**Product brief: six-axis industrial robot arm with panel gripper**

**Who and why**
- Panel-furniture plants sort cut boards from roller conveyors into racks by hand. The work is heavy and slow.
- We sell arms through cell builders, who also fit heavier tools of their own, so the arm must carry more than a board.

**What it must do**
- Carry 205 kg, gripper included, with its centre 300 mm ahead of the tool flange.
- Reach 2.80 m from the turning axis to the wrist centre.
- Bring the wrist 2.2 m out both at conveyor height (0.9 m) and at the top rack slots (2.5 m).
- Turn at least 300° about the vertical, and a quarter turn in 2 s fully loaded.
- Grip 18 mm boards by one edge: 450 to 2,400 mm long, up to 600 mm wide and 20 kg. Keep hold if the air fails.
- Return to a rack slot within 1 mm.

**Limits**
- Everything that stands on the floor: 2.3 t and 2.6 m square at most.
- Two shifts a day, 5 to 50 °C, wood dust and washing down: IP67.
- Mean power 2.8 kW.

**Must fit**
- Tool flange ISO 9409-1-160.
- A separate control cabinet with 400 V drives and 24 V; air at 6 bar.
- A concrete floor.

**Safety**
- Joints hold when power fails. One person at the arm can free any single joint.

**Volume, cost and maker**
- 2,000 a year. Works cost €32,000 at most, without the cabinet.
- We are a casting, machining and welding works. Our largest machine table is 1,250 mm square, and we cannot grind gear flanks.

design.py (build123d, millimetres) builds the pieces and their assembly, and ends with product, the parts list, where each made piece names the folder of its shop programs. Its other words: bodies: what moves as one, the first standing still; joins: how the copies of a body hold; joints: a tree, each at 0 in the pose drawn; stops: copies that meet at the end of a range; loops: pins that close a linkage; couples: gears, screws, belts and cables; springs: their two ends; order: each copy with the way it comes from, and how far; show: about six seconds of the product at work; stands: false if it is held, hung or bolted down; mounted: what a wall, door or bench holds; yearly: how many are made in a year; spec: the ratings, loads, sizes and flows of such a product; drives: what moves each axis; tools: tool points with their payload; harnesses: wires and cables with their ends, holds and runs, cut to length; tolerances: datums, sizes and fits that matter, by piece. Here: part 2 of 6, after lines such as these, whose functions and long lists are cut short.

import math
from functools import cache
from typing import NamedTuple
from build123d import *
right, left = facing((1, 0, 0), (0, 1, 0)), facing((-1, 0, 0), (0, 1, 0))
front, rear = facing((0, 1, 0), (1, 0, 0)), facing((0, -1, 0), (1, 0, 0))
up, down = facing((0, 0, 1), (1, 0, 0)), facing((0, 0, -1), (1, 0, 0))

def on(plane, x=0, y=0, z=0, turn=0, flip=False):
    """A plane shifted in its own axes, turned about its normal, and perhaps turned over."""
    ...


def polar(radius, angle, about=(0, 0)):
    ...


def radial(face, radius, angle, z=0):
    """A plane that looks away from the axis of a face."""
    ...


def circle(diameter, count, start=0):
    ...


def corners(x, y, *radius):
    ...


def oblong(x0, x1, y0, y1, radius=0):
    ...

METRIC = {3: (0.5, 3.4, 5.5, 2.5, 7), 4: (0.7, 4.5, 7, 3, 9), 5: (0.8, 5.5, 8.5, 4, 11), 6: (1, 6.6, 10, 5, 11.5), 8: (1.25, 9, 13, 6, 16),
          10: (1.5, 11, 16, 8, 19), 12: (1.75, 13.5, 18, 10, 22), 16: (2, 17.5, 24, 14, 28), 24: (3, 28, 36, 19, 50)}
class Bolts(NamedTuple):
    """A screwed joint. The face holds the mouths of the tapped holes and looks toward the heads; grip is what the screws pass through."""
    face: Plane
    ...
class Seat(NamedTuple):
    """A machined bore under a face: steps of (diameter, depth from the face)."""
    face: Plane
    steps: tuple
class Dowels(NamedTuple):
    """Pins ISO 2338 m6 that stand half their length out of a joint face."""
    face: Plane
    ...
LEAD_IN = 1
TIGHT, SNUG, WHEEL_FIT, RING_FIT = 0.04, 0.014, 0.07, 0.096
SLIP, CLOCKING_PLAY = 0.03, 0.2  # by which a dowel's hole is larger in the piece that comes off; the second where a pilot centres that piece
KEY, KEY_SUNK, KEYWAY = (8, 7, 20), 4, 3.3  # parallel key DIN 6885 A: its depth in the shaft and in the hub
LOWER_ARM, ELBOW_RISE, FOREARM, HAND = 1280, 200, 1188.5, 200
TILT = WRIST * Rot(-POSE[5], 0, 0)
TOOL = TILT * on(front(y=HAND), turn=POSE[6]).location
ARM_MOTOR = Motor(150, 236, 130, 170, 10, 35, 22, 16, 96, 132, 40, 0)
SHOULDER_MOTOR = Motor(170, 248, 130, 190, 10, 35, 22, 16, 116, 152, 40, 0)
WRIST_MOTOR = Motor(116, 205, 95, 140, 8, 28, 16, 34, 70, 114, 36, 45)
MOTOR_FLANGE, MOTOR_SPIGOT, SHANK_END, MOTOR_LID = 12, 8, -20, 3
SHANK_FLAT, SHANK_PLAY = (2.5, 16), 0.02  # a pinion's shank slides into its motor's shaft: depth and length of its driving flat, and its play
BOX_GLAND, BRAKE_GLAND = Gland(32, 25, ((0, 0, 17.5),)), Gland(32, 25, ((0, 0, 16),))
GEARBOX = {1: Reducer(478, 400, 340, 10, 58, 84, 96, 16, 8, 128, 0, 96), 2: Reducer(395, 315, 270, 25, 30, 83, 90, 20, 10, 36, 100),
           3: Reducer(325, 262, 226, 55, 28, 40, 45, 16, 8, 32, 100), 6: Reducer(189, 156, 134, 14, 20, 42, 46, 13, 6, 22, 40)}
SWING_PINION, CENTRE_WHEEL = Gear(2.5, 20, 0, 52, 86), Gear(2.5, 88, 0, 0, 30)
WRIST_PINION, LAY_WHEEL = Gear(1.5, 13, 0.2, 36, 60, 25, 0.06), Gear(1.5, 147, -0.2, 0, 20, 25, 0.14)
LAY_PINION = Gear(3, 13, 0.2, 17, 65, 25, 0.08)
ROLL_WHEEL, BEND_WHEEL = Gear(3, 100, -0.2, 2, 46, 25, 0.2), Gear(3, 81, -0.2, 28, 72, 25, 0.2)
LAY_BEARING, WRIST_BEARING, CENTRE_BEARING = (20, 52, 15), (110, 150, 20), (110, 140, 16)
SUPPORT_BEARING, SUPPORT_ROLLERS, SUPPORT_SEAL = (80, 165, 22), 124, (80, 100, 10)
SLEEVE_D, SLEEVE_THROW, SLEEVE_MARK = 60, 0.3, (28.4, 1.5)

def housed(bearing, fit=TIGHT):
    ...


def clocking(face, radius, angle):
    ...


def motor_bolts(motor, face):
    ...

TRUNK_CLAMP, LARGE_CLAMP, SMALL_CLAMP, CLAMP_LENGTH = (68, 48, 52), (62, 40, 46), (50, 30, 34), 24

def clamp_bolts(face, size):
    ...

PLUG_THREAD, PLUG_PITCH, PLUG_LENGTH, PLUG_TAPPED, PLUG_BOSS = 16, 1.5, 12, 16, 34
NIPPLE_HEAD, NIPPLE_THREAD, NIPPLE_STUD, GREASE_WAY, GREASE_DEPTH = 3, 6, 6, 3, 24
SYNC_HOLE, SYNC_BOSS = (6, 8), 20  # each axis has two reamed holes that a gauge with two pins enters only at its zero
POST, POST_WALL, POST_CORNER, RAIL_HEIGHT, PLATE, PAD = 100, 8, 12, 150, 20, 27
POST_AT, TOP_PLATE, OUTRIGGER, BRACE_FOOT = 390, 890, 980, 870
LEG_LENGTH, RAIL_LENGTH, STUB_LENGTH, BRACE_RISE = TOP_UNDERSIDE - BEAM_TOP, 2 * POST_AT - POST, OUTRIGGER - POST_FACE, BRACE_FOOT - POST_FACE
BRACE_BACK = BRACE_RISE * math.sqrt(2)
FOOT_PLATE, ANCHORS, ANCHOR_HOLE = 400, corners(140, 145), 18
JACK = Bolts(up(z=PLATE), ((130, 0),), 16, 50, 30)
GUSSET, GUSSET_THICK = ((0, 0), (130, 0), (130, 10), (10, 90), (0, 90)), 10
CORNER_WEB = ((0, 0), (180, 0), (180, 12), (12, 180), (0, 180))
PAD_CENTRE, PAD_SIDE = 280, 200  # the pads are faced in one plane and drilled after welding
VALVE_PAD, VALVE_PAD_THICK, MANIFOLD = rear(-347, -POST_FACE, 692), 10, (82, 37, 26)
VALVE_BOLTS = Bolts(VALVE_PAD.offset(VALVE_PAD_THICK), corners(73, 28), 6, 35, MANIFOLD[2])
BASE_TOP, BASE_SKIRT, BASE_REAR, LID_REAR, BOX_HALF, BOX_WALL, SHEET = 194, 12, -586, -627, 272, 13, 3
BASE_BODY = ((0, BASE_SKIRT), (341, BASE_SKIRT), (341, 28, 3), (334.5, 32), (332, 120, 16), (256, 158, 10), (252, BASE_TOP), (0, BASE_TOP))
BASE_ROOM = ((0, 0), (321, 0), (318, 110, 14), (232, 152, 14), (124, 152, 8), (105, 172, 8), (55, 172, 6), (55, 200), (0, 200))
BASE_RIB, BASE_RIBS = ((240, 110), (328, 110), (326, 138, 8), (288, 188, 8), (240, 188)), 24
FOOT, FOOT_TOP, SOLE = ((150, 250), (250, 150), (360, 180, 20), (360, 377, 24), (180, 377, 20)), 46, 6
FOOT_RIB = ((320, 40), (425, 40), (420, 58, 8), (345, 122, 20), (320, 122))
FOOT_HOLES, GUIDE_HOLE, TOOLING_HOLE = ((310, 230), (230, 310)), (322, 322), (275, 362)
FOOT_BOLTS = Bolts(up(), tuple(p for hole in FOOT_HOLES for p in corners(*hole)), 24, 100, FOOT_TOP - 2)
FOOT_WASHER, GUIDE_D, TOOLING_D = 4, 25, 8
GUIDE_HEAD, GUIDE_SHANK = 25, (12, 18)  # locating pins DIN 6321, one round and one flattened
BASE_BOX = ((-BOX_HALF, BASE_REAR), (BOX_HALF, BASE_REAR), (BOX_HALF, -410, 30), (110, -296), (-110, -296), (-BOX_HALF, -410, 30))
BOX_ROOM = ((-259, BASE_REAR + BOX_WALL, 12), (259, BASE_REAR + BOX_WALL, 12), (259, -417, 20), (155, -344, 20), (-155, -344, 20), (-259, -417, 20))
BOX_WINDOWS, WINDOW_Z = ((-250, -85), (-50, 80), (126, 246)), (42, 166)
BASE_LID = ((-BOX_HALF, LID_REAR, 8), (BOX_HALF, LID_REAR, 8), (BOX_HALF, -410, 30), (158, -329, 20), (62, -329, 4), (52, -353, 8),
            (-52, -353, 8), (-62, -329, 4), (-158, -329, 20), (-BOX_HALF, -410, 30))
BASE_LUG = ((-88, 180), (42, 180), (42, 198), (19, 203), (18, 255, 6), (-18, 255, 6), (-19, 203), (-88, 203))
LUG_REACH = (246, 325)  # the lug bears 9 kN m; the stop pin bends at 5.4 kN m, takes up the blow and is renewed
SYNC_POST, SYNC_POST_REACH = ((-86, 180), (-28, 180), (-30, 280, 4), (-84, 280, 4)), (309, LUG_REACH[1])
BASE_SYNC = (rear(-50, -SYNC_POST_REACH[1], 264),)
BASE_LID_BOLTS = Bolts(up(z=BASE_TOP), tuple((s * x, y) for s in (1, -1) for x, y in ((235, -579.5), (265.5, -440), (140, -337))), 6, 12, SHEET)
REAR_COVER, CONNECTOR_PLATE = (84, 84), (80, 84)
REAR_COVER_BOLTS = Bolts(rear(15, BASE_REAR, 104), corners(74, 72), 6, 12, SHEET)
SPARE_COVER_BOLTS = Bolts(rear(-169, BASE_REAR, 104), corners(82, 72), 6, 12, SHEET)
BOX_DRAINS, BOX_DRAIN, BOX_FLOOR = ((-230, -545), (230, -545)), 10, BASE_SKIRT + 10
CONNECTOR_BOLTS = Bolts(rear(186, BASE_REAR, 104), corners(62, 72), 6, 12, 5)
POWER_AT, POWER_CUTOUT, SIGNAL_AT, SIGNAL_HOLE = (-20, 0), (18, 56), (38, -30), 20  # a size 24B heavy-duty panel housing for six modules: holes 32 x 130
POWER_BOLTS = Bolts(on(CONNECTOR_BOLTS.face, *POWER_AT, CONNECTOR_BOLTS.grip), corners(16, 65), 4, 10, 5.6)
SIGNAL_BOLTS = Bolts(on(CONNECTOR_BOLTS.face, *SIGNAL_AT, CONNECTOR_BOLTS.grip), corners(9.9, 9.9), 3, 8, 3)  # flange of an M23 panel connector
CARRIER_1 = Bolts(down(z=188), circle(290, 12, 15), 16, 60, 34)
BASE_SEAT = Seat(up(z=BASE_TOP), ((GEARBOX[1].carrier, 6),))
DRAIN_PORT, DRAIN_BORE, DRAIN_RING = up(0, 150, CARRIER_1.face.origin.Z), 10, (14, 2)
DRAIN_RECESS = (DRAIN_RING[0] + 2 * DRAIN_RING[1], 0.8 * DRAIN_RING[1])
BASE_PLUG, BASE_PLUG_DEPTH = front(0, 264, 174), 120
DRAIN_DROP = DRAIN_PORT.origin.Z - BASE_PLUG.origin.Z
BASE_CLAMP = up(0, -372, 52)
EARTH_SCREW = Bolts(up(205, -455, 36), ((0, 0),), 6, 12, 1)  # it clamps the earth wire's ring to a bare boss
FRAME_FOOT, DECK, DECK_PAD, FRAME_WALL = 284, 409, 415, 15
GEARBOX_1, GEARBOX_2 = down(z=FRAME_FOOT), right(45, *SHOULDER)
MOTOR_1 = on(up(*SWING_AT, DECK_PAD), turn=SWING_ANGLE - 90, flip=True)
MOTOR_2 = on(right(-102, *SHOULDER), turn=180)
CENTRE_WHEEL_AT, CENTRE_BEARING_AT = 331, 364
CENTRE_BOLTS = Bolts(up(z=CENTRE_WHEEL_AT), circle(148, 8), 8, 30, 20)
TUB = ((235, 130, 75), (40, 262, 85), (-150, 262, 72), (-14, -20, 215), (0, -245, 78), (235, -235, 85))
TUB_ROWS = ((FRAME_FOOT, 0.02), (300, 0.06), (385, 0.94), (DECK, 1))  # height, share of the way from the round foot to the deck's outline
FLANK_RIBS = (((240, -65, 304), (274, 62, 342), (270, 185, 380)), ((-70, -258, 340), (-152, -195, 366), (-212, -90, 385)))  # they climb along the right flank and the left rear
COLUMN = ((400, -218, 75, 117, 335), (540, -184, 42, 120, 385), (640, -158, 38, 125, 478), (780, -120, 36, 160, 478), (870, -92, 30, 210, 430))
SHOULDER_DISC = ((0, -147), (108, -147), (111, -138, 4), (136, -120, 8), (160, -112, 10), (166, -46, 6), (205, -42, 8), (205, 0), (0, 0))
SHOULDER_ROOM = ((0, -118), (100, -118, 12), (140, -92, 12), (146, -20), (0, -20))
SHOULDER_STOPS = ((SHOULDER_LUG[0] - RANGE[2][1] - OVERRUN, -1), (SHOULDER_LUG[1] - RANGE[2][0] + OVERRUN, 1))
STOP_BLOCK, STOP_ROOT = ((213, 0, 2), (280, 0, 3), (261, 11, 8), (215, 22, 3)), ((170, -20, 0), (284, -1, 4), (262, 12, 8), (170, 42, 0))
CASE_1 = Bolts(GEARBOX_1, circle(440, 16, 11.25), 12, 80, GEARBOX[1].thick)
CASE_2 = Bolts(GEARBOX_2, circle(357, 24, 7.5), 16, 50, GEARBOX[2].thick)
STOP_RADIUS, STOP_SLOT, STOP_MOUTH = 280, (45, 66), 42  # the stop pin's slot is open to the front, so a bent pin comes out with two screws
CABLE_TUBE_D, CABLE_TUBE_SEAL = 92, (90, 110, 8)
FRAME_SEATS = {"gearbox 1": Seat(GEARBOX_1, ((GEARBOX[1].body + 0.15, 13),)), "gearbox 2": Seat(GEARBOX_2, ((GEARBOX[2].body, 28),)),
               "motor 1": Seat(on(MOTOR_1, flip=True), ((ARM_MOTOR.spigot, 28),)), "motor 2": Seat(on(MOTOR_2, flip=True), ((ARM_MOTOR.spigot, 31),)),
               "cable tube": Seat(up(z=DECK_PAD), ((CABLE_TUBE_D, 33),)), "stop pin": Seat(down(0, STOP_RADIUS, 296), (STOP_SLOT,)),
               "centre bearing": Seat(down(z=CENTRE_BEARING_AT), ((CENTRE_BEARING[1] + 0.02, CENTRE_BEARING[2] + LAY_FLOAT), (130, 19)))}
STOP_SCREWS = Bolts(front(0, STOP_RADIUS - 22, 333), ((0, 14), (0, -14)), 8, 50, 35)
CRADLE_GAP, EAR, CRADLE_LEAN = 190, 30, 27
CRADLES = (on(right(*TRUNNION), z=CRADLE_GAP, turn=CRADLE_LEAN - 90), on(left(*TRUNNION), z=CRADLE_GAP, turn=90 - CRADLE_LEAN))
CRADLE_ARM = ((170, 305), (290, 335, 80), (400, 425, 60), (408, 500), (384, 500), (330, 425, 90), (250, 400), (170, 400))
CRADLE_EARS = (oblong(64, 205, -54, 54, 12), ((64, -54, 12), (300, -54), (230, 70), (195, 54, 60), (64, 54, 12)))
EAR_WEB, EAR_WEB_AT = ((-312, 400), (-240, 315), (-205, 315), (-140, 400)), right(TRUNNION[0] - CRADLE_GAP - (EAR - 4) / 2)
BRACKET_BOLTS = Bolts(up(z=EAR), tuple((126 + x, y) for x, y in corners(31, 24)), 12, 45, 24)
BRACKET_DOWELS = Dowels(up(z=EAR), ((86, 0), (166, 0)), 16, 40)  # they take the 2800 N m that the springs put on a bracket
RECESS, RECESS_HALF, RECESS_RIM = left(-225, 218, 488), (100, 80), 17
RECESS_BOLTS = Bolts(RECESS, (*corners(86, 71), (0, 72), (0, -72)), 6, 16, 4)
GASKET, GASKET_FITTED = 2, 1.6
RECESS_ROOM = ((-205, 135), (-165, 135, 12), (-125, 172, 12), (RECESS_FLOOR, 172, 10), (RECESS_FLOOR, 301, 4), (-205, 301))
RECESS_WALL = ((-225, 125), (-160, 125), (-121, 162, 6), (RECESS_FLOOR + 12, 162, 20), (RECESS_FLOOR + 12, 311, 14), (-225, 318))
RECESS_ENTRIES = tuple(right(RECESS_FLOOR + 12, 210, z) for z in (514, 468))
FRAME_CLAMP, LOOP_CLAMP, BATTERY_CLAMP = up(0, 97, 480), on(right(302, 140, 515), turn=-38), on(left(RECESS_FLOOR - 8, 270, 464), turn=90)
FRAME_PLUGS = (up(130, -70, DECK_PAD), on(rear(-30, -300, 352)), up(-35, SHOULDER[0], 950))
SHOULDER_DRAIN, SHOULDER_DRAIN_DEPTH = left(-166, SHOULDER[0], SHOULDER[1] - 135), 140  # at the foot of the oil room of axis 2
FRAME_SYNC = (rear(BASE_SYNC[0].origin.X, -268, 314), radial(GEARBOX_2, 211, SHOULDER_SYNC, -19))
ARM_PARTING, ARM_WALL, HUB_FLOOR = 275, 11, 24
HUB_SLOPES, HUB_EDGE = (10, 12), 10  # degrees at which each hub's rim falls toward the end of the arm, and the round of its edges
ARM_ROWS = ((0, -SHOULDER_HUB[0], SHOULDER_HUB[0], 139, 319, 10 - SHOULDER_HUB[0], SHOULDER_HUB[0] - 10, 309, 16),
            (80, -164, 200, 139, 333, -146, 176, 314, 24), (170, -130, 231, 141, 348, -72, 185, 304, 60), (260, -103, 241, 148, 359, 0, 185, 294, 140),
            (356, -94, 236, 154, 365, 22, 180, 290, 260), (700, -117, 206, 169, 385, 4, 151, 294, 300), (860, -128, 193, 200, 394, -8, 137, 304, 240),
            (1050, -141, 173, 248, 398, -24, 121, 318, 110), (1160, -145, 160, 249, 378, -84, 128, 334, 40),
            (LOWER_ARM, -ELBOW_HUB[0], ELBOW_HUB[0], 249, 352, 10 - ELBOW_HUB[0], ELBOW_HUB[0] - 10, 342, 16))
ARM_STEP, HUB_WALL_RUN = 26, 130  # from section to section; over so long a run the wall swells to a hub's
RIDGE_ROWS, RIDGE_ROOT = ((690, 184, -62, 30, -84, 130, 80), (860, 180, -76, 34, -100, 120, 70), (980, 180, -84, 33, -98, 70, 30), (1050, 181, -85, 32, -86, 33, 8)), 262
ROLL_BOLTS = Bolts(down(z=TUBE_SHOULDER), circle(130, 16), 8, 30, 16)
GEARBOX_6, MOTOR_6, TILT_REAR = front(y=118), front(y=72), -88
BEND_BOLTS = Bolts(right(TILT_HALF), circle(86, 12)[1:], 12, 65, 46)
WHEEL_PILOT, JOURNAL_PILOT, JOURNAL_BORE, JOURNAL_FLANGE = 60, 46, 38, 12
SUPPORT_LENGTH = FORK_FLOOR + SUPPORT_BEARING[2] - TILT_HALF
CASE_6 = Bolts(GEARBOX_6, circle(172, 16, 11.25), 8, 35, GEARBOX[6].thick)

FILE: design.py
TOOL_DISC = ((21, -36), (66, -36), (66, -34), (74, -32), (74, -20), (99, -20), (100, -19), (100, -1), (99, 0), (51, 0), (50, -1), (50, -8), (20, -8), (20, -35))
TOOL_PIN, *TOOL_HOLES = circle(160, 12, -90)
TOOL_BOLTS, TOOL_THICK, TOOL_PIN_HOLE = Bolts(up(), tuple(TOOL_HOLES), 12, 35, 20), 20, (12, 13)

# ---------------------------------------------------------------- Swivel: it leads the gripper's air and signal across axis 6
ADAPTER_THICK, SWIVEL_PILOT, SWIVEL_R, SWIVEL_SHAFT, SWIVEL_LENGTH, SWIVEL_RING, SWIVEL_FLAT = 20, 40, 60, 80, 150, (22, 118), 62
ADAPTER = ((21, -6), (49, -6), (49.98, -5), (49.98, 0), (99, 0), (100, 1), (100, ADAPTER_THICK - 1), (99, ADAPTER_THICK), (21, ADAPTER_THICK), (SWIVEL_PILOT / 2, ADAPTER_THICK - 1),
           (SWIVEL_PILOT / 2, -5))  # its spigot and pin fit ISO 9409-1-160
ADAPTER_PIN = Dowels(up(), (TOOL_PIN,), TOOL_PIN_HOLE[0], 20).in_cover
SWIVEL, SWIVEL_STATOR, GRIPPER = TOOL * Pos(0, 0, ADAPTER_THICK), TILT * front(y=HAND + ADAPTER_THICK).location, TOOL * Pos(0, 0, ADAPTER_THICK + SWIVEL_LENGTH)
SWIVEL_SPOTS = circle(70, 8, 22.5)
SWIVEL_BOLTS = Bolts(down(z=ADAPTER_THICK), SWIVEL_SPOTS, 10, 30, 15)
ADAPTER_DOWEL, BEAM_DOWEL = (clocking(face, 50, 0) for face in (up(z=ADAPTER_THICK), down()))
SWIVEL_PORTS, SWIVEL_SOCKET, PORT = tuple(left(-SWIVEL_FLAT, y, z) for y in (-9, 6) for z in (72, 87, 102)), left(-SWIVEL_FLAT, -1, 57), (11, 12)
TIE_BAR, TIE_BAR_D, TIE_BAR_LENGTH = left(-SWIVEL_FLAT, 20, 80), 8, 100
# Each passage has two outlets in the rotor's hub, for a left and a right clamp: degrees from straight down, and the rows that close and open
OUTLET_ANGLES, OUTLET_ROWS = (20, 40, 60), (126, 140)
SWIVEL_OUTLETS = tuple(tuple(radial(up(), SWIVEL_R, 90 - side * angle, z) for z in OUTLET_ROWS) for side in (-1, 1) for angle in OUTLET_ANGLES)
HUB_SOCKET = radial(up(), SWIVEL_R, 90, sum(OUTLET_ROWS) / 2)
# The stay holds the stator to the tilt housing. It lies under the two upper screws of gearbox 6, and is bent on a radius of its thickness
STAY_THICK, STAY_AT, STAY_HALF, STAY_LENGTH = 4, 101.5, 15, 170
STAY_FOOT = ((27, -60), (27, -90, 4), (STAY_HALF, -96))
STAY_SEAT, STAY_BOLTS = GEARBOX_6.offset(CASE_6.grip), CASE_6._replace(spots=CASE_6.spots[11:13], grip=CASE_6.grip + STAY_THICK)
STATOR_BOLT = Bolts(rear(0, -STAY_AT, 75), ((0, 0),), 8, 20, STAY_THICK)
STAY_HOLE = HAND + ADAPTER_THICK + STATOR_BOLT.face.origin.Z - STAY_SEAT.origin.Y

# ---------------------------------------------------------------- Gripper: y down. Six air clamps take a panel by its edge
GRIPPER_BEAM, BEAM_EDGE = (890, 130, 20), 1
BEAM_SEAT, GRIPPER_BOLTS = Seat(down(), ((SWIVEL_PILOT, 8),)), Bolts(up(), SWIVEL_SPOTS, 10, 35, GRIPPER_BEAM[2])
FIRST_CLAMP, CLAMP_PITCH = 155, 115
STATIONS = tuple(up(side * (FIRST_CLAMP + k * CLAMP_PITCH), 0, GRIPPER_BEAM[2]) for side in (-1, 1) for k in range(len(OUTLET_ANGLES)))
# A guided cylinder: half width, top, bottom and depth of its guide block; its barrel hangs under that. Drawn with the piston down and the jaws shut
GUIDE_BLOCK, CYLINDER_BORE, CYLINDER_ROD, JAW_STROKE, GUIDE_RODS, GUIDE_ROD_END = (54, -34, 62, 60), 40, 16, 40, circle(84, 2), 115
CYLINDER_AXIS, CYLINDER_CAP, CYLINDER_END, YOKE = front(z=GUIDE_BLOCK[3] / 2), (27, 29), 190, (-45, -35)
CYLINDER_PORTS = (down(0, 77, CYLINDER_AXIS.origin.Z - CYLINDER_CAP[0]), CYLINDER_AXIS.offset(CYLINDER_END))  # to shut and to open
CYLINDER_BOLTS = Bolts(down(), corners(47, 27), 6, 30, GRIPPER_BEAM[2])
FIXED_JAW_BOLTS = Bolts(down(z=GUIDE_BLOCK[3]), circle(44, 2), 12, 100, GUIDE_BLOCK[3] + GRIPPER_BEAM[2])
MOVING_JAW_BOLTS = Bolts(rear(0, YOKE[0], CYLINDER_AXIS.origin.Z), circle(42, 2), 8, 20, 12)
JAW_WIDTH, JAW_TIP, JAW_FACES, JAW_PAD, JAW_PAD_THICK = 90, 170, (-12, -22), corners(43, 33, 4), 3
FIXED_JAW = ((JAW_FACES[0], GUIDE_BLOCK[3], 1), (30, GUIDE_BLOCK[3], 1), (22, 92, 20), (-4, JAW_TIP, 3), (JAW_FACES[0], JAW_TIP, 1))
MOVING_JAW = ((YOKE[0] - MOVING_JAW_BOLTS.grip, 10, 1), (YOKE[0], 10, 1), (YOKE[0], 64, 5), (JAW_FACES[1], 74, 3), (JAW_FACES[1], JAW_TIP, 1), (-30, JAW_TIP, 3), (YOKE[0] - MOVING_JAW_BOLTS.grip, 70, 20))
PAD_AT = JAW_TIP - JAW_PAD[0][1] - 2
SENSOR = (10, 20, 14)  # it sees the panel's edge between the jaws: half width, half height, depth
SENSOR_BOLTS = Bolts(up(-75, -20, GRIPPER_BEAM[2]), circle(28, 2, 90), 4, 20, SENSOR[2])

# ---------------------------------------------------------------- Turned pieces as (radius, height)
TUBE_LAND, TUBE_FIT = CABLE_TUBE_SEAL[0] / 2, (CABLE_TUBE_D + RING_FIT) / 2
CABLE_TUBE = ((42, 160), (43.5, 160), (TUBE_LAND, 164), (TUBE_LAND, 384), (TUBE_FIT, 388), (TUBE_FIT, DECK_PAD), (49, DECK_PAD), (49, 421), (43, 421), (40, 416), (40, 164))
STOP_PIN = ((0, 206), (20, 206), (22.45, 208), (22.45, 360), (21, 362), (0, 362))


def pinion_blank(motor, gear, neck):
    shank = (motor.shank - SHANK_PLAY) / 2
    return ((0, SHANK_END), (shank - 1, SHANK_END), (shank, SHANK_END + 2), (shank, motor.nose), (neck, motor.nose), (neck, gear.z0), (gear.tip, gear.z0), (gear.tip, gear.z1), (0, gear.z1))


SWING_PINION_BLANK, WRIST_PINION_BLANK = pinion_blank(ARM_MOTOR, SWING_PINION, 16), pinion_blank(WRIST_MOTOR, WRIST_PINION, (WRIST_MOTOR.shank - SHANK_PLAY) / 2)
CENTRE_WHEEL_BLANK = ((61, 0), (CENTRE_WHEEL.tip, 0), (CENTRE_WHEEL.tip, CENTRE_WHEEL.z1), (88, CENTRE_WHEEL.z1), (84, CENTRE_BOLTS.grip), (60, CENTRE_BOLTS.grip), (60, 1))
LAY_WHEEL_BLANK = ((15.5, 0), (LAY_WHEEL.tip, 0), (LAY_WHEEL.tip, LAY_WHEEL.z1), (15.5, LAY_WHEEL.z1), (15, LAY_WHEEL.z1 - 0.5), (15, 0.5))
LAY_JOURNAL, WRIST_JOURNAL = (LAY_BEARING[0] + SNUG) / 2, (WRIST_BEARING[0] + TIGHT) / 2
CENTRE_BORE, LAY_BORE = 120, 30
LAY_SEAT = (LAY_BORE + WHEEL_FIT) / 2
LAY_SPAN = LAY_PINION.z1 + LAY_WHEEL.z1 + 2
LAY_END = LAY_SPAN + LAY_BEARING[2]
LAY_KEY = right(LAY_BORE / 2 - KEY_SUNK, 0, LAY_PINION.z1 + 0.5 + KEY[2] / 2)  # the shrunk seat alone holds 700 N m, against 480 at the peak of axis 5
LAYSHAFT = ((0, 0), (9, 0), (LAY_JOURNAL, 1), (LAY_JOURNAL, 15), (15, 15), (15, LAY_PINION.z0), (LAY_PINION.tip, LAY_PINION.z0), (LAY_PINION.tip, LAY_PINION.z1), (LAY_SEAT, LAY_PINION.z1),
            (LAY_SEAT, LAY_SPAN - 1), (14.5, LAY_SPAN), (LAY_JOURNAL, LAY_SPAN), (LAY_JOURNAL, LAY_END - 1), (9, LAY_END), (0, LAY_END))
ROLL_WHEEL_BLANK = ((56, 0), (83, 0), (83, ROLL_WHEEL.z0), (ROLL_WHEEL.tip, ROLL_WHEEL.z0), (ROLL_WHEEL.tip, ROLL_WHEEL.z1), (134, ROLL_WHEEL.z1), (130, ROLL_BOLTS.grip),
                    (55.02, ROLL_BOLTS.grip), (55.02, 1))
BEND_WHEEL_BLANK = ((0, -5), (29, -5), (29.98, -4), (29.98, 0), (54, 0), (WRIST_JOURNAL, 2), (WRIST_JOURNAL, BEND_WHEEL.z0), (BEND_WHEEL.tip, BEND_WHEEL.z0), (BEND_WHEEL.tip, BEND_WHEEL.z1),
                    (106, BEND_WHEEL.z1), (102, BEND_BOLTS.grip), (0, BEND_BOLTS.grip))
JOURNAL_LENGTH, JOURNAL_COLLAR = 34, 61
JOURNAL_RUN_OUT = 54.6
BEND_RECESS = ((JOURNAL_RUN_OUT, BEND_WHEEL.z0), (93, BEND_WHEEL.z0), (93, 36), (JOURNAL_COLLAR, 36), (JOURNAL_COLLAR, JOURNAL_LENGTH), (JOURNAL_RUN_OUT, JOURNAL_LENGTH))  # over the bearing
SUPPORT_JOURNAL, JOURNAL_SPIGOT, JOURNAL_END = SUPPORT_BEARING[0] / 2 - 0.01, JOURNAL_PILOT / 2 - 0.02, SUPPORT_LENGTH + JOURNAL_FLANGE
JOURNAL = ((JOURNAL_BORE / 2, -5), (22, -5), (JOURNAL_SPIGOT, -4), (JOURNAL_SPIGOT, 0), (39, 0), (SUPPORT_JOURNAL, 2), (SUPPORT_JOURNAL, SUPPORT_LENGTH), (57, SUPPORT_LENGTH),
           (57, JOURNAL_END - 1), (56, JOURNAL_END), (22, JOURNAL_END), (JOURNAL_BORE / 2, JOURNAL_END - 8))
SLEEVE = ((24, 0), (SLEEVE_D / 2 - 0.5, 0), (SLEEVE_D / 2, 1), (SLEEVE_D / 2, LAY_BEARING[2]), (24, LAY_BEARING[2]))
SLEEVE_SEAT = Seat(up(-SLEEVE_THROW, 0, LAY_BEARING[2]), ((housed(LAY_BEARING, SNUG), LAY_BEARING[2] + 0.5),))

# ---------------------------------------------------------------- Boards and battery
BOARD_THICK, BOARD_STUD, BOARD_STAND, BOARD_COVER = 1.6, 6, 12, RECESS_BOLTS.grip
MEASURING_BOARD, BRAKE_BOARD = (140, 72), (140, 42)
MEASURING_AT, BRAKE_AT = (on(down(0, y, -BOARD_STAND), turn=180) for y in (-25, 35))
MEASURING_HOLES, BRAKE_HOLES = (*corners(65, 31), (0, 31), (0, -31)), (*corners(65, 16), (0, 16), (0, -16))
BOARD_BOLTS = tuple(Bolts(face, holes, 3, 8, BOARD_THICK) for face, holes in ((MEASURING_AT, MEASURING_HOLES), (BRAKE_AT, BRAKE_HOLES)))
STUD_THREAD = BOARD_BOLTS[0]._replace(face=up(), spots=((0, 0),))
BUTTONS, BUTTON_HOLE = tuple((-50 + 20 * k, 8) for k in range(6)), 10
BUTTON_SEATS = tuple(on(BRAKE_AT, *spot, -BOARD_STAND - BOARD_COVER, flip=True) for spot in BUTTONS)
# The brake buttons lie on the floor of a small open box, where only a finger reaches them: half width, half height, depth and wall
GUARD, GUARD_DRAFT, GUARD_HOLE = (66, 24, 38, 2.5), 1, 14.6
GUARD_BOLTS = Bolts(up(0, BUTTON_SEATS[0].origin.Y, BOARD_COVER), ((-40, 10.5), (40, -10.5)), 4, 6, GUARD[3])
BATTERY = (26, 50)
LINK_NETS, RELEASE_NETS = ("+24V", "GND", "TX+", "TX-", "RX+", "RX-"), ("+24V_MANUAL", "RELEASE", "0V", "0V")


def resolver_nets(axis):
    """Excitation, sine, cosine, the winding's thermistor in a loop through all six motors, and the screen."""
    return "EXC+", "EXC-", f"SIN{axis}", "VMID", f"COS{axis}", "VMID", f"PTC{axis}", f"PTC{axis + 1}" if axis < 6 else "GND", "GND"


# ================================================================ Features
CUT = Mode.SUBTRACT


def outline(points):
    """A face inside corners (x, y), or (x, y, radius) where they are rounded."""
    points = [p for p, q in zip(points, (*points[1:], points[0])) if math.dist(p[:2], q[:2]) > 1e-6]
    turns = []
    for k, point in enumerate(points):
        here, radius = Vector(*point[:2]), point[2] if len(point) > 2 else 0
        a, b = ((Vector(*points[(k + step) % len(points)][:2]) - here).normalized() for step in (-1, 1))
        half = math.acos(max(-1, min(1, a.dot(b)))) / 2
        turns.append([here + a * (radius / math.tan(half)), here + (a + b).normalized() * (radius / math.sin(half) - radius), here + b * (radius / math.tan(half))] if radius else [here])
    return joined(turns)


def belt(wheels, inset=0):
    """A face inside a belt laid anticlockwise round circles (x, y, radius)."""
    leave = [math.degrees(math.atan2(b[1] - a[1], b[0] - a[0]) - math.acos((a[2] - b[2]) / math.dist(a[:2], b[:2]))) for a, b in zip(wheels, (*wheels[1:], wheels[0]))]
    wraps = [(leave[k - 1], (leave[k] - leave[k - 1]) % 360) for k in range(len(wheels))]
    return joined([[Vector(*polar(r - inset, start + wrap * share, (x, y))) for share in (0, 0.5, 1)] for (x, y, r), (start, wrap) in zip(wheels, wraps)])


def joined(turns):
    edges = []
    for turn, following in zip(turns, (*turns[1:], turns[0])):
        edges += [Edge.make_three_point_arc(*turn)] if len(turn) == 3 else []
        edges.append(Edge.make_line(turn[-1], following[0]))
    face = Face(Wire(edges))
    return face if face.normal_at().Z > 0 else -face


def pad(shape, z0, z1, plane=Plane.XY, mode=Mode.ADD):
    with BuildSketch(plane.offset(z0)) as sketch:
        add(shape if isinstance(shape, Face) else outline(shape))
    extrude(sketch.sketch, z1 - z0, dir=plane.z_dir, mode=mode)


def rounds(d, z0, z1, plane=Plane.XY, mode=Mode.ADD, spots=((0, 0),)):
    with BuildSketch(plane.offset(z0)) as sketch:
        with Locations(*spots):
            Circle(d / 2)
    extrude(sketch.sketch, z1 - z0, dir=plane.z_dir, mode=mode)


def turned(profile, plane=Plane.XY, mode=Mode.ADD):
    with BuildSketch(Plane(plane.origin, x_dir=plane.x_dir, z_dir=-plane.y_dir)) as sketch:
        add(outline(profile))
    revolve(sketch.sketch, Axis(plane.origin, plane.z_dir), mode=mode)


def lofted(sections, plane=Plane.XY, mode=Mode.ADD, crown=0):
    """A body through (height, face) sections; crown rounds the edge of the last."""
    with BuildPart() as body:
        loft([Pos(0, 0, z) * face for z, face in sections], ruled=True)
        if crown:
            fillet(body.faces().sort_by(Axis.Z)[-1].edges(), crown)
    add(plane.location * body.part, mode=mode)


def blended(points, reach):
    """The poles of a ring of cubic curves that hugs a polygon; each corner is blended into its sides as far as reach."""
    hull = []
    for a, b in zip(points, (*points[1:], points[0])):
        a, b = Vector(*a), Vector(*b)
        step = (b - a) / ((b - a).length / reach + 2.6)
        hull += [a, a + step, b - step]
    poles = [pole for a, b, c in zip((hull[-1], *hull), hull, (*hull[1:], hull[0])) for pole in ((a + b * 4 + c) / 6, (b * 2 + c) / 3, (b + c * 2) / 3)]
    return [*poles, poles[0]]


def inside(points, wall):
    """An anticlockwise polygon with each side moved in by wall."""
    sides = [(Vector(*b) - Vector(*a)).normalized() for a, b in zip(points, (*points[1:], points[0]))]
    return [tuple(Vector(*p) + Vector(0, 0, 1).cross(sides[k - 1] + sides[k]) * (wall / (1 + sides[k - 1].dot(sides[k])))) for k, p in enumerate(points)]


def row_at(rows, along):
    """The row at a place between the given ones, on curves that pass through them and never overshoot."""
    rates = [[(v - u) / (b[0] - a[0]) for u, v in zip(a, b)] for a, b in zip(rows, rows[1:])]
    slopes = [rates[0], *([2 * p * q / (p + q) if p * q > 0 else 0 for p, q in zip(a, b)] for a, b in zip(rates, rates[1:])), rates[-1]]
    k = max([0, *(i for i, row in enumerate(rows[:-1]) if row[0] <= along)])
    h = rows[k + 1][0] - rows[k][0]
    t = (along - rows[k][0]) / h
    return [(1 + 2 * t) * (1 - t) ** 2 * a + t * (1 - t) ** 2 * h * p + t * t * (3 - 2 * t) * b + t * t * (t - 1) * h * q for a, b, p, q in zip(*rows[k:k + 2], *slopes[k:k + 2])]


def stations(first, last, step):
    count = round(abs(last - first) / step)
    return [first + (last - first) * k / count for k in range(count + 1)]


def spans(poles):
    return [poles[k:k + 4] for k in range(0, len(poles) - 1, 3)]


def lining(sections):
    """The hollow under a flowing skin. Its rounds are drawn as narrow flats"""
    def chords(poles):
        return [tuple(Edge.make_bezier(*span) @ share)[:2] for k, span in enumerate(spans(poles)) for share in ((0,) if k % 3 == 1 else (0, 0.5))]

    lofted([(z, outline(chords(poles))) for z, poles in sections])


def cubic_bands(sections):
    """Bands of four rings of poles along evenly spaced (height, poles) sections; they meet tangent at every third section."""
    rings, last = [[pole + Vector(0, 0, z) for pole in poles] for z, poles in sections], len(sections) - 1
    seams = [round(k) for k in stations(0, last, 3)]

    def onward(k, steps):
        i, j = max(k - 1, 0), min(k + 1, last)
        return [p + (b - a) * (steps / (j - i)) for a, p, b in zip(rings[i], rings[k], rings[j])]

    return [(rings[i], onward(i, (j - i) / 3), onward(j, (i - j) / 3), rings[j]) for i, j in zip(seams, seams[1:])]


def flowing(sections):
    """A smooth body along the sections."""
    bands = cubic_bands(sections)
    skin = [Face.make_bezier_surface(list(patch)) for band in bands for patch in zip(*map(spans, band))]
    ends = [Face(Wire([Edge.make_bezier(*span) for span in spans(ring)])) for ring in (bands[0][0], bands[-1][-1])]
    add(Solid(Shell(skin + ends)).fix())


def tapped(*joints, face=None, through=0):
    holes = []
    for bolts in joints:
        major, minor = bolts.d / 2, (bolts.d - bolts.pitch) / 2
        hole = make_turned(oblong(0, major, -through, 0) if through else ((0, 0), (major, 0), (major, -bolts.thread), (minor, -bolts.thread), (minor, -bolts.pilot), (0, -bolts.pilot)))
        holes += [on(face or bolts.face, *spot).location * hole for spot in bolts.spots]
    add(holes, mode=CUT)


def cleared(bolts, face=None, spot_face=0):
    _, bore, _, _, wide = METRIC[bolts.d]
    top = bolts.grip + spot_face
    hole = make_turned(((0, 0), (bore / 2, 0), (bore / 2, bolts.grip), *(((wide / 2, bolts.grip), (wide / 2, top)) if spot_face else ()), (0, top)))
    add([on(face or bolts.face, *spot).location * hole for spot in bolts.spots], mode=CUT)


def seat_profile(steps):
    profile, top = [(0, 0), (steps[0][0] / 2 + LEAD_IN, 0)], LEAD_IN
    for d, depth in steps:
        profile, top = [*profile, (d / 2, -top), (d / 2, -depth)], depth
    return (*profile, (0, -top))


def bored(*seats):
    add([face.location * make_turned(seat_profile(steps)) for face, steps in seats], mode=CUT)


def reamed(face, spots, d, depth, relief=1):
    rounds(d, -depth, 0, face, CUT, spots)
    if relief:
        rounds(round(d) - 0.25, -depth - relief, 0, face, CUT, spots)


def dowelled(dowels, relief=1):
    reamed(dowels.face, dowels.spots, dowels.d, dowels.depth, relief)


def clocked(dowels, depth=None):
    """The hole that goes over a clocking dowel."""
    rounds(dowels.d + CLOCKING_PLAY, 0, depth or dowels.depth, dowels.face, CUT, dowels.spots)


def small_bosses(faces, d=SYNC_BOSS, depth=12):
    add([face.location * make_turned(((0, 0), (d / 2, 0, 1), (d / 2 + depth / 12, -depth), (0, -depth))) for face in faces])


def oval_pads(faces):
    for face in faces:
        lofted([(z, belt(((16, 0, r), (-16, 0, r)))) for z, r in ((-14, 13), (0, 11))], face)


def sync_holes(faces):
    for face in faces:
        reamed(face, ((0, 0),), *SYNC_HOLE, relief=0)


def nipple_thread(face):
    return Bolts(face, ((0, 0),), NIPPLE_THREAD, NIPPLE_STUD, 0)


def grease_way(face, depth):
    tapped(nipple_thread(face))
    rounds(GREASE_WAY, -depth, 0, face, CUT)


def hole_and_slot(dowels):
    reamed(dowels.face, dowels.spots[:1], dowels.d + SLIP, dowels.depth)
    pad(corners(dowels.d / 2 + 1, (dowels.d + SLIP) / 2, 3), -dowels.depth, 0, dowels.slot, CUT)


def key_shape(face=Plane.XY, mode=Mode.ADD):
    width, height, length = KEY
    pad(belt([(0, side * (length - width) / 2, width / 2) for side in (1, -1)]), 0, height, face, mode)


def shank_flat(motor, mode=CUT, play=0.0):
    depth, length = SHANK_FLAT
    pad(oblong(motor.shank / 2 - depth + play, motor.shank / 2 + 0.1, -0.42 * motor.shank, 0.42 * motor.shank), SHANK_END, SHANK_END + length - 25 * play, mode=mode)


def plug_bosses(faces, depth=24):
    add([face.location * make_turned(((0, 0), (PLUG_BOSS / 2, 0, 2), (PLUG_BOSS / 2 + depth / 16, -depth), (0, -depth))) for face in faces])


def plug_holes(faces, depth):
    major, minor = PLUG_THREAD / 2, (PLUG_THREAD - PLUG_PITCH) / 2
    add([face.location * make_turned(((0, 0), (major, 0), (major, -PLUG_TAPPED), (minor, -PLUG_TAPPED), (minor, -depth), (0, -depth))) for face in faces], mode=CUT)


def cover_shell(outside, inside, bolts, crown, pins=(), facet=None):
    """A cover of even wall between two lofts; each screw has a boss inside, and a pocket outside that is open toward the rim."""
    radius, rim, top = METRIC[bolts.d][4] / 2, outside[0][1].outer_wire(), outside[-1][0]
    with BuildPart() as room:
        lofted(inside, crown=crown * 0.5)
        if facet:
            split(bisect_by=facet.offset(inside[-1][0] - top), keep=Keep.BOTTOM)
        pockets = [(spot, (rim.closest_points(Vertex(*spot, 0))[0] - spot).normalized() * 20 + spot) for spot in (*bolts.spots, *pins)]
        for spot, out in pockets:
            lofted([(z, belt(((*spot, r), (out.X, out.Y, r + 6)))) for z, r in ((0, radius + 4), (top, radius + 5))], mode=CUT)
    lofted(outside, crown=crown)
    if facet:
        split(bisect_by=facet, keep=Keep.BOTTOM)
    add(room.part, mode=CUT)
    for spot, out in pockets[:len(bolts.spots)]:
        lofted([(z, belt(((*spot, r), (out.X, out.Y, r + 6)))) for z, r in ((bolts.grip, radius), (top + 1, radius + 0.8))], mode=CUT)


def clamp_pad(face, size, depth):
    pad(corners(size[0] / 2 + 4, CLAMP_LENGTH / 2 + 5, 8), -depth, 0, face)


def teeth(gear):
    """Adds a rim of involute teeth; a tooth stands on +x."""
    pitch, pressure = gear.module * gear.teeth / 2, math.radians(gear.pressure)
    base = pitch * math.cos(pressure)
    thick = gear.module * (math.pi / 2 + 2 * gear.shift * math.tan(pressure)) - gear.backlash

    def flank(r, side, tooth):
        roll = math.acos(min(1, base / r))
        return Vector(*polar(r, tooth * 360 / gear.teeth + side * math.degrees(thick / 2 / pitch + math.tan(pressure) - pressure - math.tan(roll) + roll)))

    low, turns = max(base, gear.root), []
    radii = (low, 0.55 * low + 0.45 * gear.tip, gear.tip)
    for k in range(gear.teeth):
        tooth = [[flank(r, -1, k) for r in radii], [flank(r, 1, k) for r in radii[::-1]]]
        turns += [[flank(gear.root, -1, k)], *tooth, [flank(gear.root, 1, k)]] if gear.root < base else tooth
    rim = Face(joined(turns).outer_wire(), [Wire.make_circle(gear.root - 2)])
    extrude(Pos(0, 0, gear.z0) * rim, gear.z1 - gear.z0, dir=(0, 0, 1), clean=False)


@cache
def make_turned(profile):
    with BuildPart() as piece:
        turned(profile)
    return piece.part


def make_ring(bore, outside, width):
    return make_turned(oblong(bore / 2, outside / 2, 0, width))


def make_plate(shape, thick, bolts=None):
    with BuildPart() as plate:
        pad(shape, 0, thick)
        if bolts:
            cleared(bolts, Plane.XY)
    return plate.part


# ================================================================ Pedestal
@cache
def make_beam(length, height=POST):
    with BuildPart() as beam:
        pad(corners(POST / 2, height / 2, POST_CORNER), -length / 2, length / 2, right())
        pad(corners(POST / 2 - POST_WALL, height / 2 - POST_WALL, POST_CORNER - POST_WALL), -length / 2, length / 2, right(), CUT)
    return beam.part


def make_cross_beam():
    return make_beam(2 * OUTRIGGER)


def make_floor_beam():
    return make_beam(RAIL_LENGTH)


def make_outrigger():
    return make_beam(STUB_LENGTH)


def make_post():
    return make_beam(LEG_LENGTH)


def make_top_rail():
    return make_beam(RAIL_LENGTH, RAIL_HEIGHT)


def make_brace():
    back = BRACE_BACK / 2
    with BuildPart() as brace:
        add(make_beam(2 * back))
        pad(((-back, POST / 2), (POST - back, -POST / 2), (back - POST, -POST / 2), (back, POST / 2)), -POST, POST, rear(), Mode.INTERSECT)
    return brace.part


@cache
def make_foot_plate():
    with BuildPart() as plate:
        pad(corners(FOOT_PLATE / 2, FOOT_PLATE / 2, 4), 0, PLATE)
        rounds(ANCHOR_HOLE, 0, PLATE, mode=CUT, spots=ANCHORS)
        tapped(JACK, through=PLATE)
    return plate.part


def make_top_plate():
    return make_plate(corners(TOP_PLATE / 2, TOP_PLATE / 2, 10), PLATE, FOOT_BOLTS)


def make_valve_pad():
    with BuildPart() as plate:
        pad(corners(*MANIFOLD[:2], 4), 0, VALVE_PAD_THICK)
        tapped(VALVE_BOLTS, face=up(z=VALVE_PAD_THICK), through=VALVE_PAD_THICK)
    return plate.part


PAD_BOLTS = FOOT_BOLTS._replace(face=up(z=PAD), spots=tuple((x - PAD_CENTRE, y - PAD_CENTRE) for x, y in FOOT_HOLES))
PAD_GUIDE = Dowels(up(z=PAD), (tuple(v - PAD_CENTRE for v in GUIDE_HOLE),), GUIDE_SHANK[0], 2 * GUIDE_SHANK[1])


@cache
def make_mounting_pad():
    with BuildPart() as plate:
        pad(corners(PAD_SIDE / 2, PAD_SIDE / 2), 0, PAD)
        tapped(PAD_BOLTS, through=PAD)
        dowelled(PAD_GUIDE)
    return plate.part


@cache
def make_gusset():
    return make_plate(GUSSET, GUSSET_THICK)


@cache
def make_corner_web():
    return make_plate(CORNER_WEB, GUSSET_THICK)

# ================================================================ Base
@cache
def base_casting():
    with BuildPart() as foot:
        pad(FOOT, SOLE, FOOT_TOP)
        fillet(foot.faces().sort_by(Axis.Z)[-1].edges(), 5)
        pad(belt(((*FOOT_HOLES[0], 34), (*GUIDE_HOLE, 28), (*FOOT_HOLES[1], 34))), 0, SOLE)
        pad(FOOT_RIB, -18, 18, rear().rotated((0, 0, 45)))
        mirror(about=Plane.YZ)
        mirror(about=Plane.XZ)
    with BuildPart() as rib:
        pad(BASE_RIB, -18, 18, rear())
    with BuildPart() as base:
        turned(BASE_BODY)
        with PolarLocations(0, BASE_RIBS, 180 / BASE_RIBS):
            add(rib.part)
        add(foot.part)
        pad(BASE_BOX, BASE_SKIRT, BASE_TOP)
        pad(oblong(-90, 90, -310, -230), BASE_SKIRT, BASE_TOP - 4)  # roof of the cable tunnel
        pad(BASE_LUG, *LUG_REACH, rear())  # fixed stop of axis 1
        pad(SYNC_POST, *SYNC_POST_REACH, rear())
        plug_bosses((BASE_PLUG,))
        turned(BASE_ROOM, mode=CUT)
        pad(BOX_ROOM, BOX_FLOOR, BASE_TOP, mode=CUT)
        pad(oblong(-70, 70, BASE_SKIRT + 12, 140, 20), 240, 350, rear(), CUT)
        for x0, x1 in BOX_WINDOWS:
            pad(oblong(x0, x1, *WINDOW_Z, 10), -30, 0, rear(y=BASE_REAR), CUT)
        pad(((-340, 150), (-340, BASE_TOP), (-358, BASE_TOP), (-358, 182, 6)), -72, 72, right())  # ledge under the lid's notch
        clamp_pad(BASE_CLAMP, TRUNK_CLAMP, 34)
        plug_bosses((EARTH_SCREW.face,), 16)
    return base.part


def make_base():
    with BuildPart() as base:
        add(base_casting())
        bored(BASE_SEAT)
        cleared(CARRIER_1, spot_face=4)
        cleared(FOOT_BOLTS, spot_face=4)
        rounds(GUIDE_D, 0, FOOT_TOP, mode=CUT, spots=corners(*GUIDE_HOLE)[2:])
        rounds(TOOLING_D, 0, FOOT_TOP, mode=CUT, spots=corners(*TOOLING_HOLE))
        tapped(BASE_LID_BOLTS, REAR_COVER_BOLTS, SPARE_COVER_BOLTS, CONNECTOR_BOLTS, EARTH_SCREW, clamp_bolts(BASE_CLAMP, TRUNK_CLAMP))
        rounds(BOX_DRAIN, BASE_SKIRT, BOX_FLOOR, mode=CUT, spots=BOX_DRAINS)
        for d, depth in (DRAIN_RECESS, (DRAIN_BORE, DRAIN_DROP)):
            rounds(d, -depth, 0, DRAIN_PORT, CUT)
        plug_holes((BASE_PLUG,), BASE_PLUG_DEPTH)
        sync_holes(BASE_SYNC)
    return base.part


def make_base_lid():
    return make_plate(BASE_LID, SHEET, BASE_LID_BOLTS)


def make_rear_cover():
    return make_plate(corners(*REAR_COVER, 5), SHEET, REAR_COVER_BOLTS)


def make_connector_plate():
    thick = CONNECTOR_BOLTS.grip
    with BuildPart() as plate:
        add(make_plate(corners(*CONNECTOR_PLATE, 5), thick, CONNECTOR_BOLTS))
        pad(corners(*POWER_CUTOUT, 2), 0, thick, up(*POWER_AT), CUT)
        tapped(POWER_BOLTS, face=up(*POWER_AT, thick), through=thick)
        rounds(SIGNAL_HOLE, 0, thick, up(*SIGNAL_AT), CUT)
        tapped(SIGNAL_BOLTS, face=up(*SIGNAL_AT, thick), through=thick)
    return plate.part


# ================================================================ Frame
def tub_section(share, inset=0):
    foot = GEARBOX[1].flange / 2
    return belt([(x * share, y * share, foot + (r - foot) * share) for x, y, r in TUB], inset)


def column_sections(rows, inset=0):
    return [(z, outline(oblong(x0 + inset, x1 - inset, y0 + inset, y1 - inset, 28 - inset))) for z, x0, x1, y0, y1 in rows]


@cache
def frame_casting():
    half_y, half_z = RECESS_HALF
    with BuildPart() as column_room:
        lofted(column_sections(((DECK + 6, *COLUMN[0][1:]), *COLUMN[1:4]), FRAME_WALL + 2))
        turned(((0, -200), (128, -200), (128, -124, 10), (170, -90, 10), (170, 20), (0, 20)), GEARBOX_2, CUT)
        rounds(420, -48, 20, GEARBOX_2, CUT)
        rounds(PLUG_BOSS, -SHOULDER_DRAIN_DEPTH, 0, SHOULDER_DRAIN, CUT)
        pad(RECESS_WALL, DECK, RECESS.origin.Z + half_z - 7, mode=CUT)
    with BuildPart() as ribs:
        for points in FLANK_RIBS:
            with BuildLine() as path:
                ThreePointArc(*points)
            with BuildSketch(Plane(path.line @ 0, z_dir=path.line % 0)):
                Circle(10)
            sweep()
    with BuildPart() as frame:
        lofted([(z, tub_section(share)) for z, share in TUB_ROWS], crown=8)
        add(ribs.part)
        pad(((-300, 374), (-300, 402), (-338, 402, 4), (-338, 386, 4)), 5, 75, right())  # nose for a lashing strap
        lofted(column_sections(COLUMN))
        rounds(232, -300, -140, GEARBOX_2, CUT)  # room for motor 2 between the gussets
        turned(SHOULDER_DISC, GEARBOX_2)
        for angle, side in SHOULDER_STOPS:
            for shape, z0, z1 in ((STOP_ROOT, -40, -4), (STOP_BLOCK, -4, 87)):
                pad([(*polar(radius, angle + side * behind), corner) for radius, behind, corner in shape], z0, z1, GEARBOX_2)
        pad(CRADLE_ARM, 205, 312, rear())
        for cradle, ear in zip(CRADLES, CRADLE_EARS):
            pad(ear, 0, EAR - 4, cradle)
            pad(oblong(70, 184, -48, 48, 12), 0, EAR, cradle)
        pad(corners(half_y, half_z, 18), -70, 0, RECESS)
        pad(((30, 395), (195, 395), (185, 535, 24), (118, 572, 24), (85, 520, 20), (70, 430, 40)), -22, 0, right(LOOP_CLAMP.origin.X))  # cheek for the shoulder loop's clamp
        oval_pads((right(LOOP_CLAMP.origin.X + 5, 158, 440),))
        pad(oblong(-35, 35, -17, 30, 8), -80, 0, FRAME_CLAMP)
        plug_bosses((*FRAME_PLUGS, SHOULDER_DRAIN), 50)
        small_bosses(FRAME_SYNC, depth=30)
        # oil room of axis 1
        lofted([(322, tub_section(0.2, FRAME_WALL + 8)), (DECK - FRAME_WALL, tub_section(0.9, FRAME_WALL))], mode=CUT)
        rounds(GEARBOX[1].body - 16, FRAME_FOOT, 330, mode=CUT)
        pad(EAR_WEB, -FRAME_WALL / 2, FRAME_WALL / 2, EAR_WEB_AT)
        pad(corners(76, 76, 24), 0, 26, MOTOR_1)
        rounds(CABLE_TUBE_D + 26, DECK_PAD - 26, DECK_PAD)
        rounds(CENTRE_BEARING[1] + 28, CENTRE_BEARING_AT, DECK - 5)
        rounds(ARM_MOTOR.spigot + 4, 26, 30, MOTOR_1, CUT)
        pad(oblong(-46, 46, -STOP_MOUTH, 52, 14), -104, 0, FRAME_SEATS["stop pin"].face)
        add(column_room.part, mode=CUT)
        turned(SHOULDER_ROOM, GEARBOX_2, CUT)
        pad(corners(half_y - RECESS_RIM, half_z - RECESS_RIM, 12), -30, 0, RECESS, CUT)
        pad(RECESS_ROOM, RECESS_RIM - half_z, half_z - RECESS_RIM, up(z=RECESS.origin.Z), CUT)
        pad(oblong(-145, 28, FRAME_CLAMP.origin.Z, 545, 18), -139, -116, rear(), CUT)  # cable windows
        pad(oblong(145, 235, 425, 540, 18), 10, 80, right(), CUT)
        clamp_pad(BATTERY_CLAMP, LARGE_CLAMP, 10)
    return frame.part


FRAME_CLAMP_BOLTS = (clamp_bolts(FRAME_CLAMP, TRUNK_CLAMP), *(clamp_bolts(face, LARGE_CLAMP) for face in (LOOP_CLAMP, BATTERY_CLAMP)))
CRADLE_BOLTS = tuple(BRACKET_BOLTS._replace(face=on(cradle, z=EAR)) for cradle in CRADLES)
CRADLE_DOWELS = tuple(BRACKET_DOWELS._replace(face=bolts.face) for bolts in CRADLE_BOLTS)
FRAME_PLUG_DEPTH = 70


def make_frame():
    with BuildPart() as frame:
        add(frame_casting())
        bored(*FRAME_SEATS.values())
        tapped(CASE_1, CASE_2, RECESS_BOLTS, motor_bolts(ARM_MOTOR, MOTOR_1), motor_bolts(SHOULDER_MOTOR, MOTOR_2), *FRAME_CLAMP_BOLTS, *CRADLE_BOLTS)
        pad(oblong(-STOP_SLOT[0] / 2, STOP_SLOT[0] / 2, -STOP_MOUTH, 0), -STOP_SLOT[1], 0, FRAME_SEATS["stop pin"].face, CUT)
        tapped(STOP_SCREWS)
        for entry in RECESS_ENTRIES:
            rounds(BOX_GLAND.thread, -12, 0, entry, CUT)
        for dowels in CRADLE_DOWELS:
            dowelled(dowels)
        plug_holes(FRAME_PLUGS, FRAME_PLUG_DEPTH)
        plug_holes((SHOULDER_DRAIN,), SHOULDER_DRAIN_DEPTH)
        sync_holes(FRAME_SYNC)
    return frame.part


def make_cable_tube():
    return make_turned(CABLE_TUBE)


STOP_PIN_HOLES = STOP_SCREWS._replace(face=STOP_SCREWS.face.offset(-STOP_RADIUS - 1), grip=STOP_SCREWS.grip + 1)


def make_stop_pin():
    with BuildPart() as pin:
        turned(STOP_PIN)
        cleared(STOP_PIN_HOLES, spot_face=12)
    return pin.part


def make_board_cover():
    with BuildPart() as cover:
        add(make_plate(GASKET_OUTLINE, BOARD_COVER, RECESS_BOLTS))
        for seat in BUTTON_SEATS:
            rounds(BUTTON_HOLE, -BOARD_COVER, 0, seat, CUT)
        tapped(GUARD_BOLTS, through=BOARD_COVER)
    return cover.part


def guard_block(wall=0):
    x, y, depth, _ = GUARD
    insets = [(z, wall + z * math.tan(math.radians(GUARD_DRAFT))) for z in (0, depth - wall)]
    with BuildPart() as block:
        lofted([(z, outline(corners(x - inset, y - inset, 7 - inset))) for z, inset in insets], down(z=depth), crown=4 - wall)
    return block.part


def make_button_guard():
    with BuildPart() as guard:
        add(guard_block())
        add(guard_block(GUARD[3]), mode=CUT)
        rounds(GUARD_HOLE, 0, GUARD[3], mode=CUT, spots=[(x, 0) for x, _ in BUTTONS])
        cleared(GUARD_BOLTS, Plane.XY)
    return guard.part


GASKET_OUTLINE, GASKET_WINDOW = corners(*RECESS_HALF, 18), corners(RECESS_HALF[0] - RECESS_RIM, RECESS_HALF[1] - RECESS_RIM, 12)


def make_board_gasket():
    with BuildPart() as gasket:
        add(make_plate(GASKET_OUTLINE, GASKET, RECESS_BOLTS))
        pad(GASKET_WINDOW, 0, GASKET, mode=CUT)
    return gasket.part


def make_board(size, holes):
    with BuildPart() as board:
        pad(corners(size[0] / 2, size[1] / 2), 0, BOARD_THICK)
        rounds(3.2, 0, BOARD_THICK, mode=CUT, spots=holes)
    return board.part


def make_measuring_board():
    return make_board(MEASURING_BOARD, MEASURING_HOLES)


def make_brake_release_board():
    return make_board(BRAKE_BOARD, BRAKE_HOLES)


# ================================================================ Lower arm
def arm_corners(y0, y1, inner, outer, crown0, crown1, bevel):
    draft = (bevel - inner) / 40
    return (inner, y0 + draft), (bevel, y0), (outer, crown0), (outer, crown1), (bevel, y1), (inner, y1 - draft)


def hub_sections(row, slope, way):
    """Sections that close the arm in a half round about a joint."""
    centre, _, radius, inner, outer, *_, reach = row
    sections = []
    for angle in stations(0, 84, math.degrees(ARM_STEP / radius))[1:]:
        half, along = polar(radius, angle)
        edge = HUB_EDGE * (along / radius) ** 24 / 2
        width = outer - inner - along * math.tan(math.radians(slope)) - 2 * edge
        shape = [(inner + edge + (x - inner) * width / (outer - inner), y * half / radius) for x, y in arm_corners(*row[1:-1])]
        sections.append((centre + way * along, blended(shape, reach)))
    return sections[::way]


def arm_sections():
    rows = [row_at(ARM_ROWS, z) for z in stations(0, LOWER_ARM, ARM_STEP)]
    return [*hub_sections(ARM_ROWS[0], HUB_SLOPES[0], -1), *((z, blended(arm_corners(*sizes), reach)) for z, *sizes, reach in rows), *hub_sections(ARM_ROWS[-1], HUB_SLOPES[1], 1)]


def arm_room_sections():
    sections = []
    for z in stations(ARM_STEP / 2, LOWER_ARM - ARM_STEP / 2, 3 * ARM_STEP):
        _, y0, y1, inner, outer, crown0, crown1, bevel, reach = row_at(ARM_ROWS, z)
        swell = HUB_FLOOR * max(0, 1 - min(z, LOWER_ARM - z) / HUB_WALL_RUN) ** 2 * 1.3
        sections.append((z, blended(inside(arm_corners(y0 + swell, y1 - swell, inner, outer, crown0 + swell, crown1 - swell, bevel), ARM_WALL), reach)))
    return sections


def ridge_sections(wall=0):
    rows = [row_at(RIDGE_ROWS, z) for z in stations(RIDGE_ROWS[0][0], RIDGE_ROWS[-1][0] - 2 * wall, 2 * ARM_STEP)]
    root = RIDGE_ROOT + 3 * wall
    return [(z, blended(inside(((crest, y0), (root, foot0), (root, foot1), (crest, y1)), wall), reach)) for z, crest, y0, y1, foot0, foot1, reach in rows]
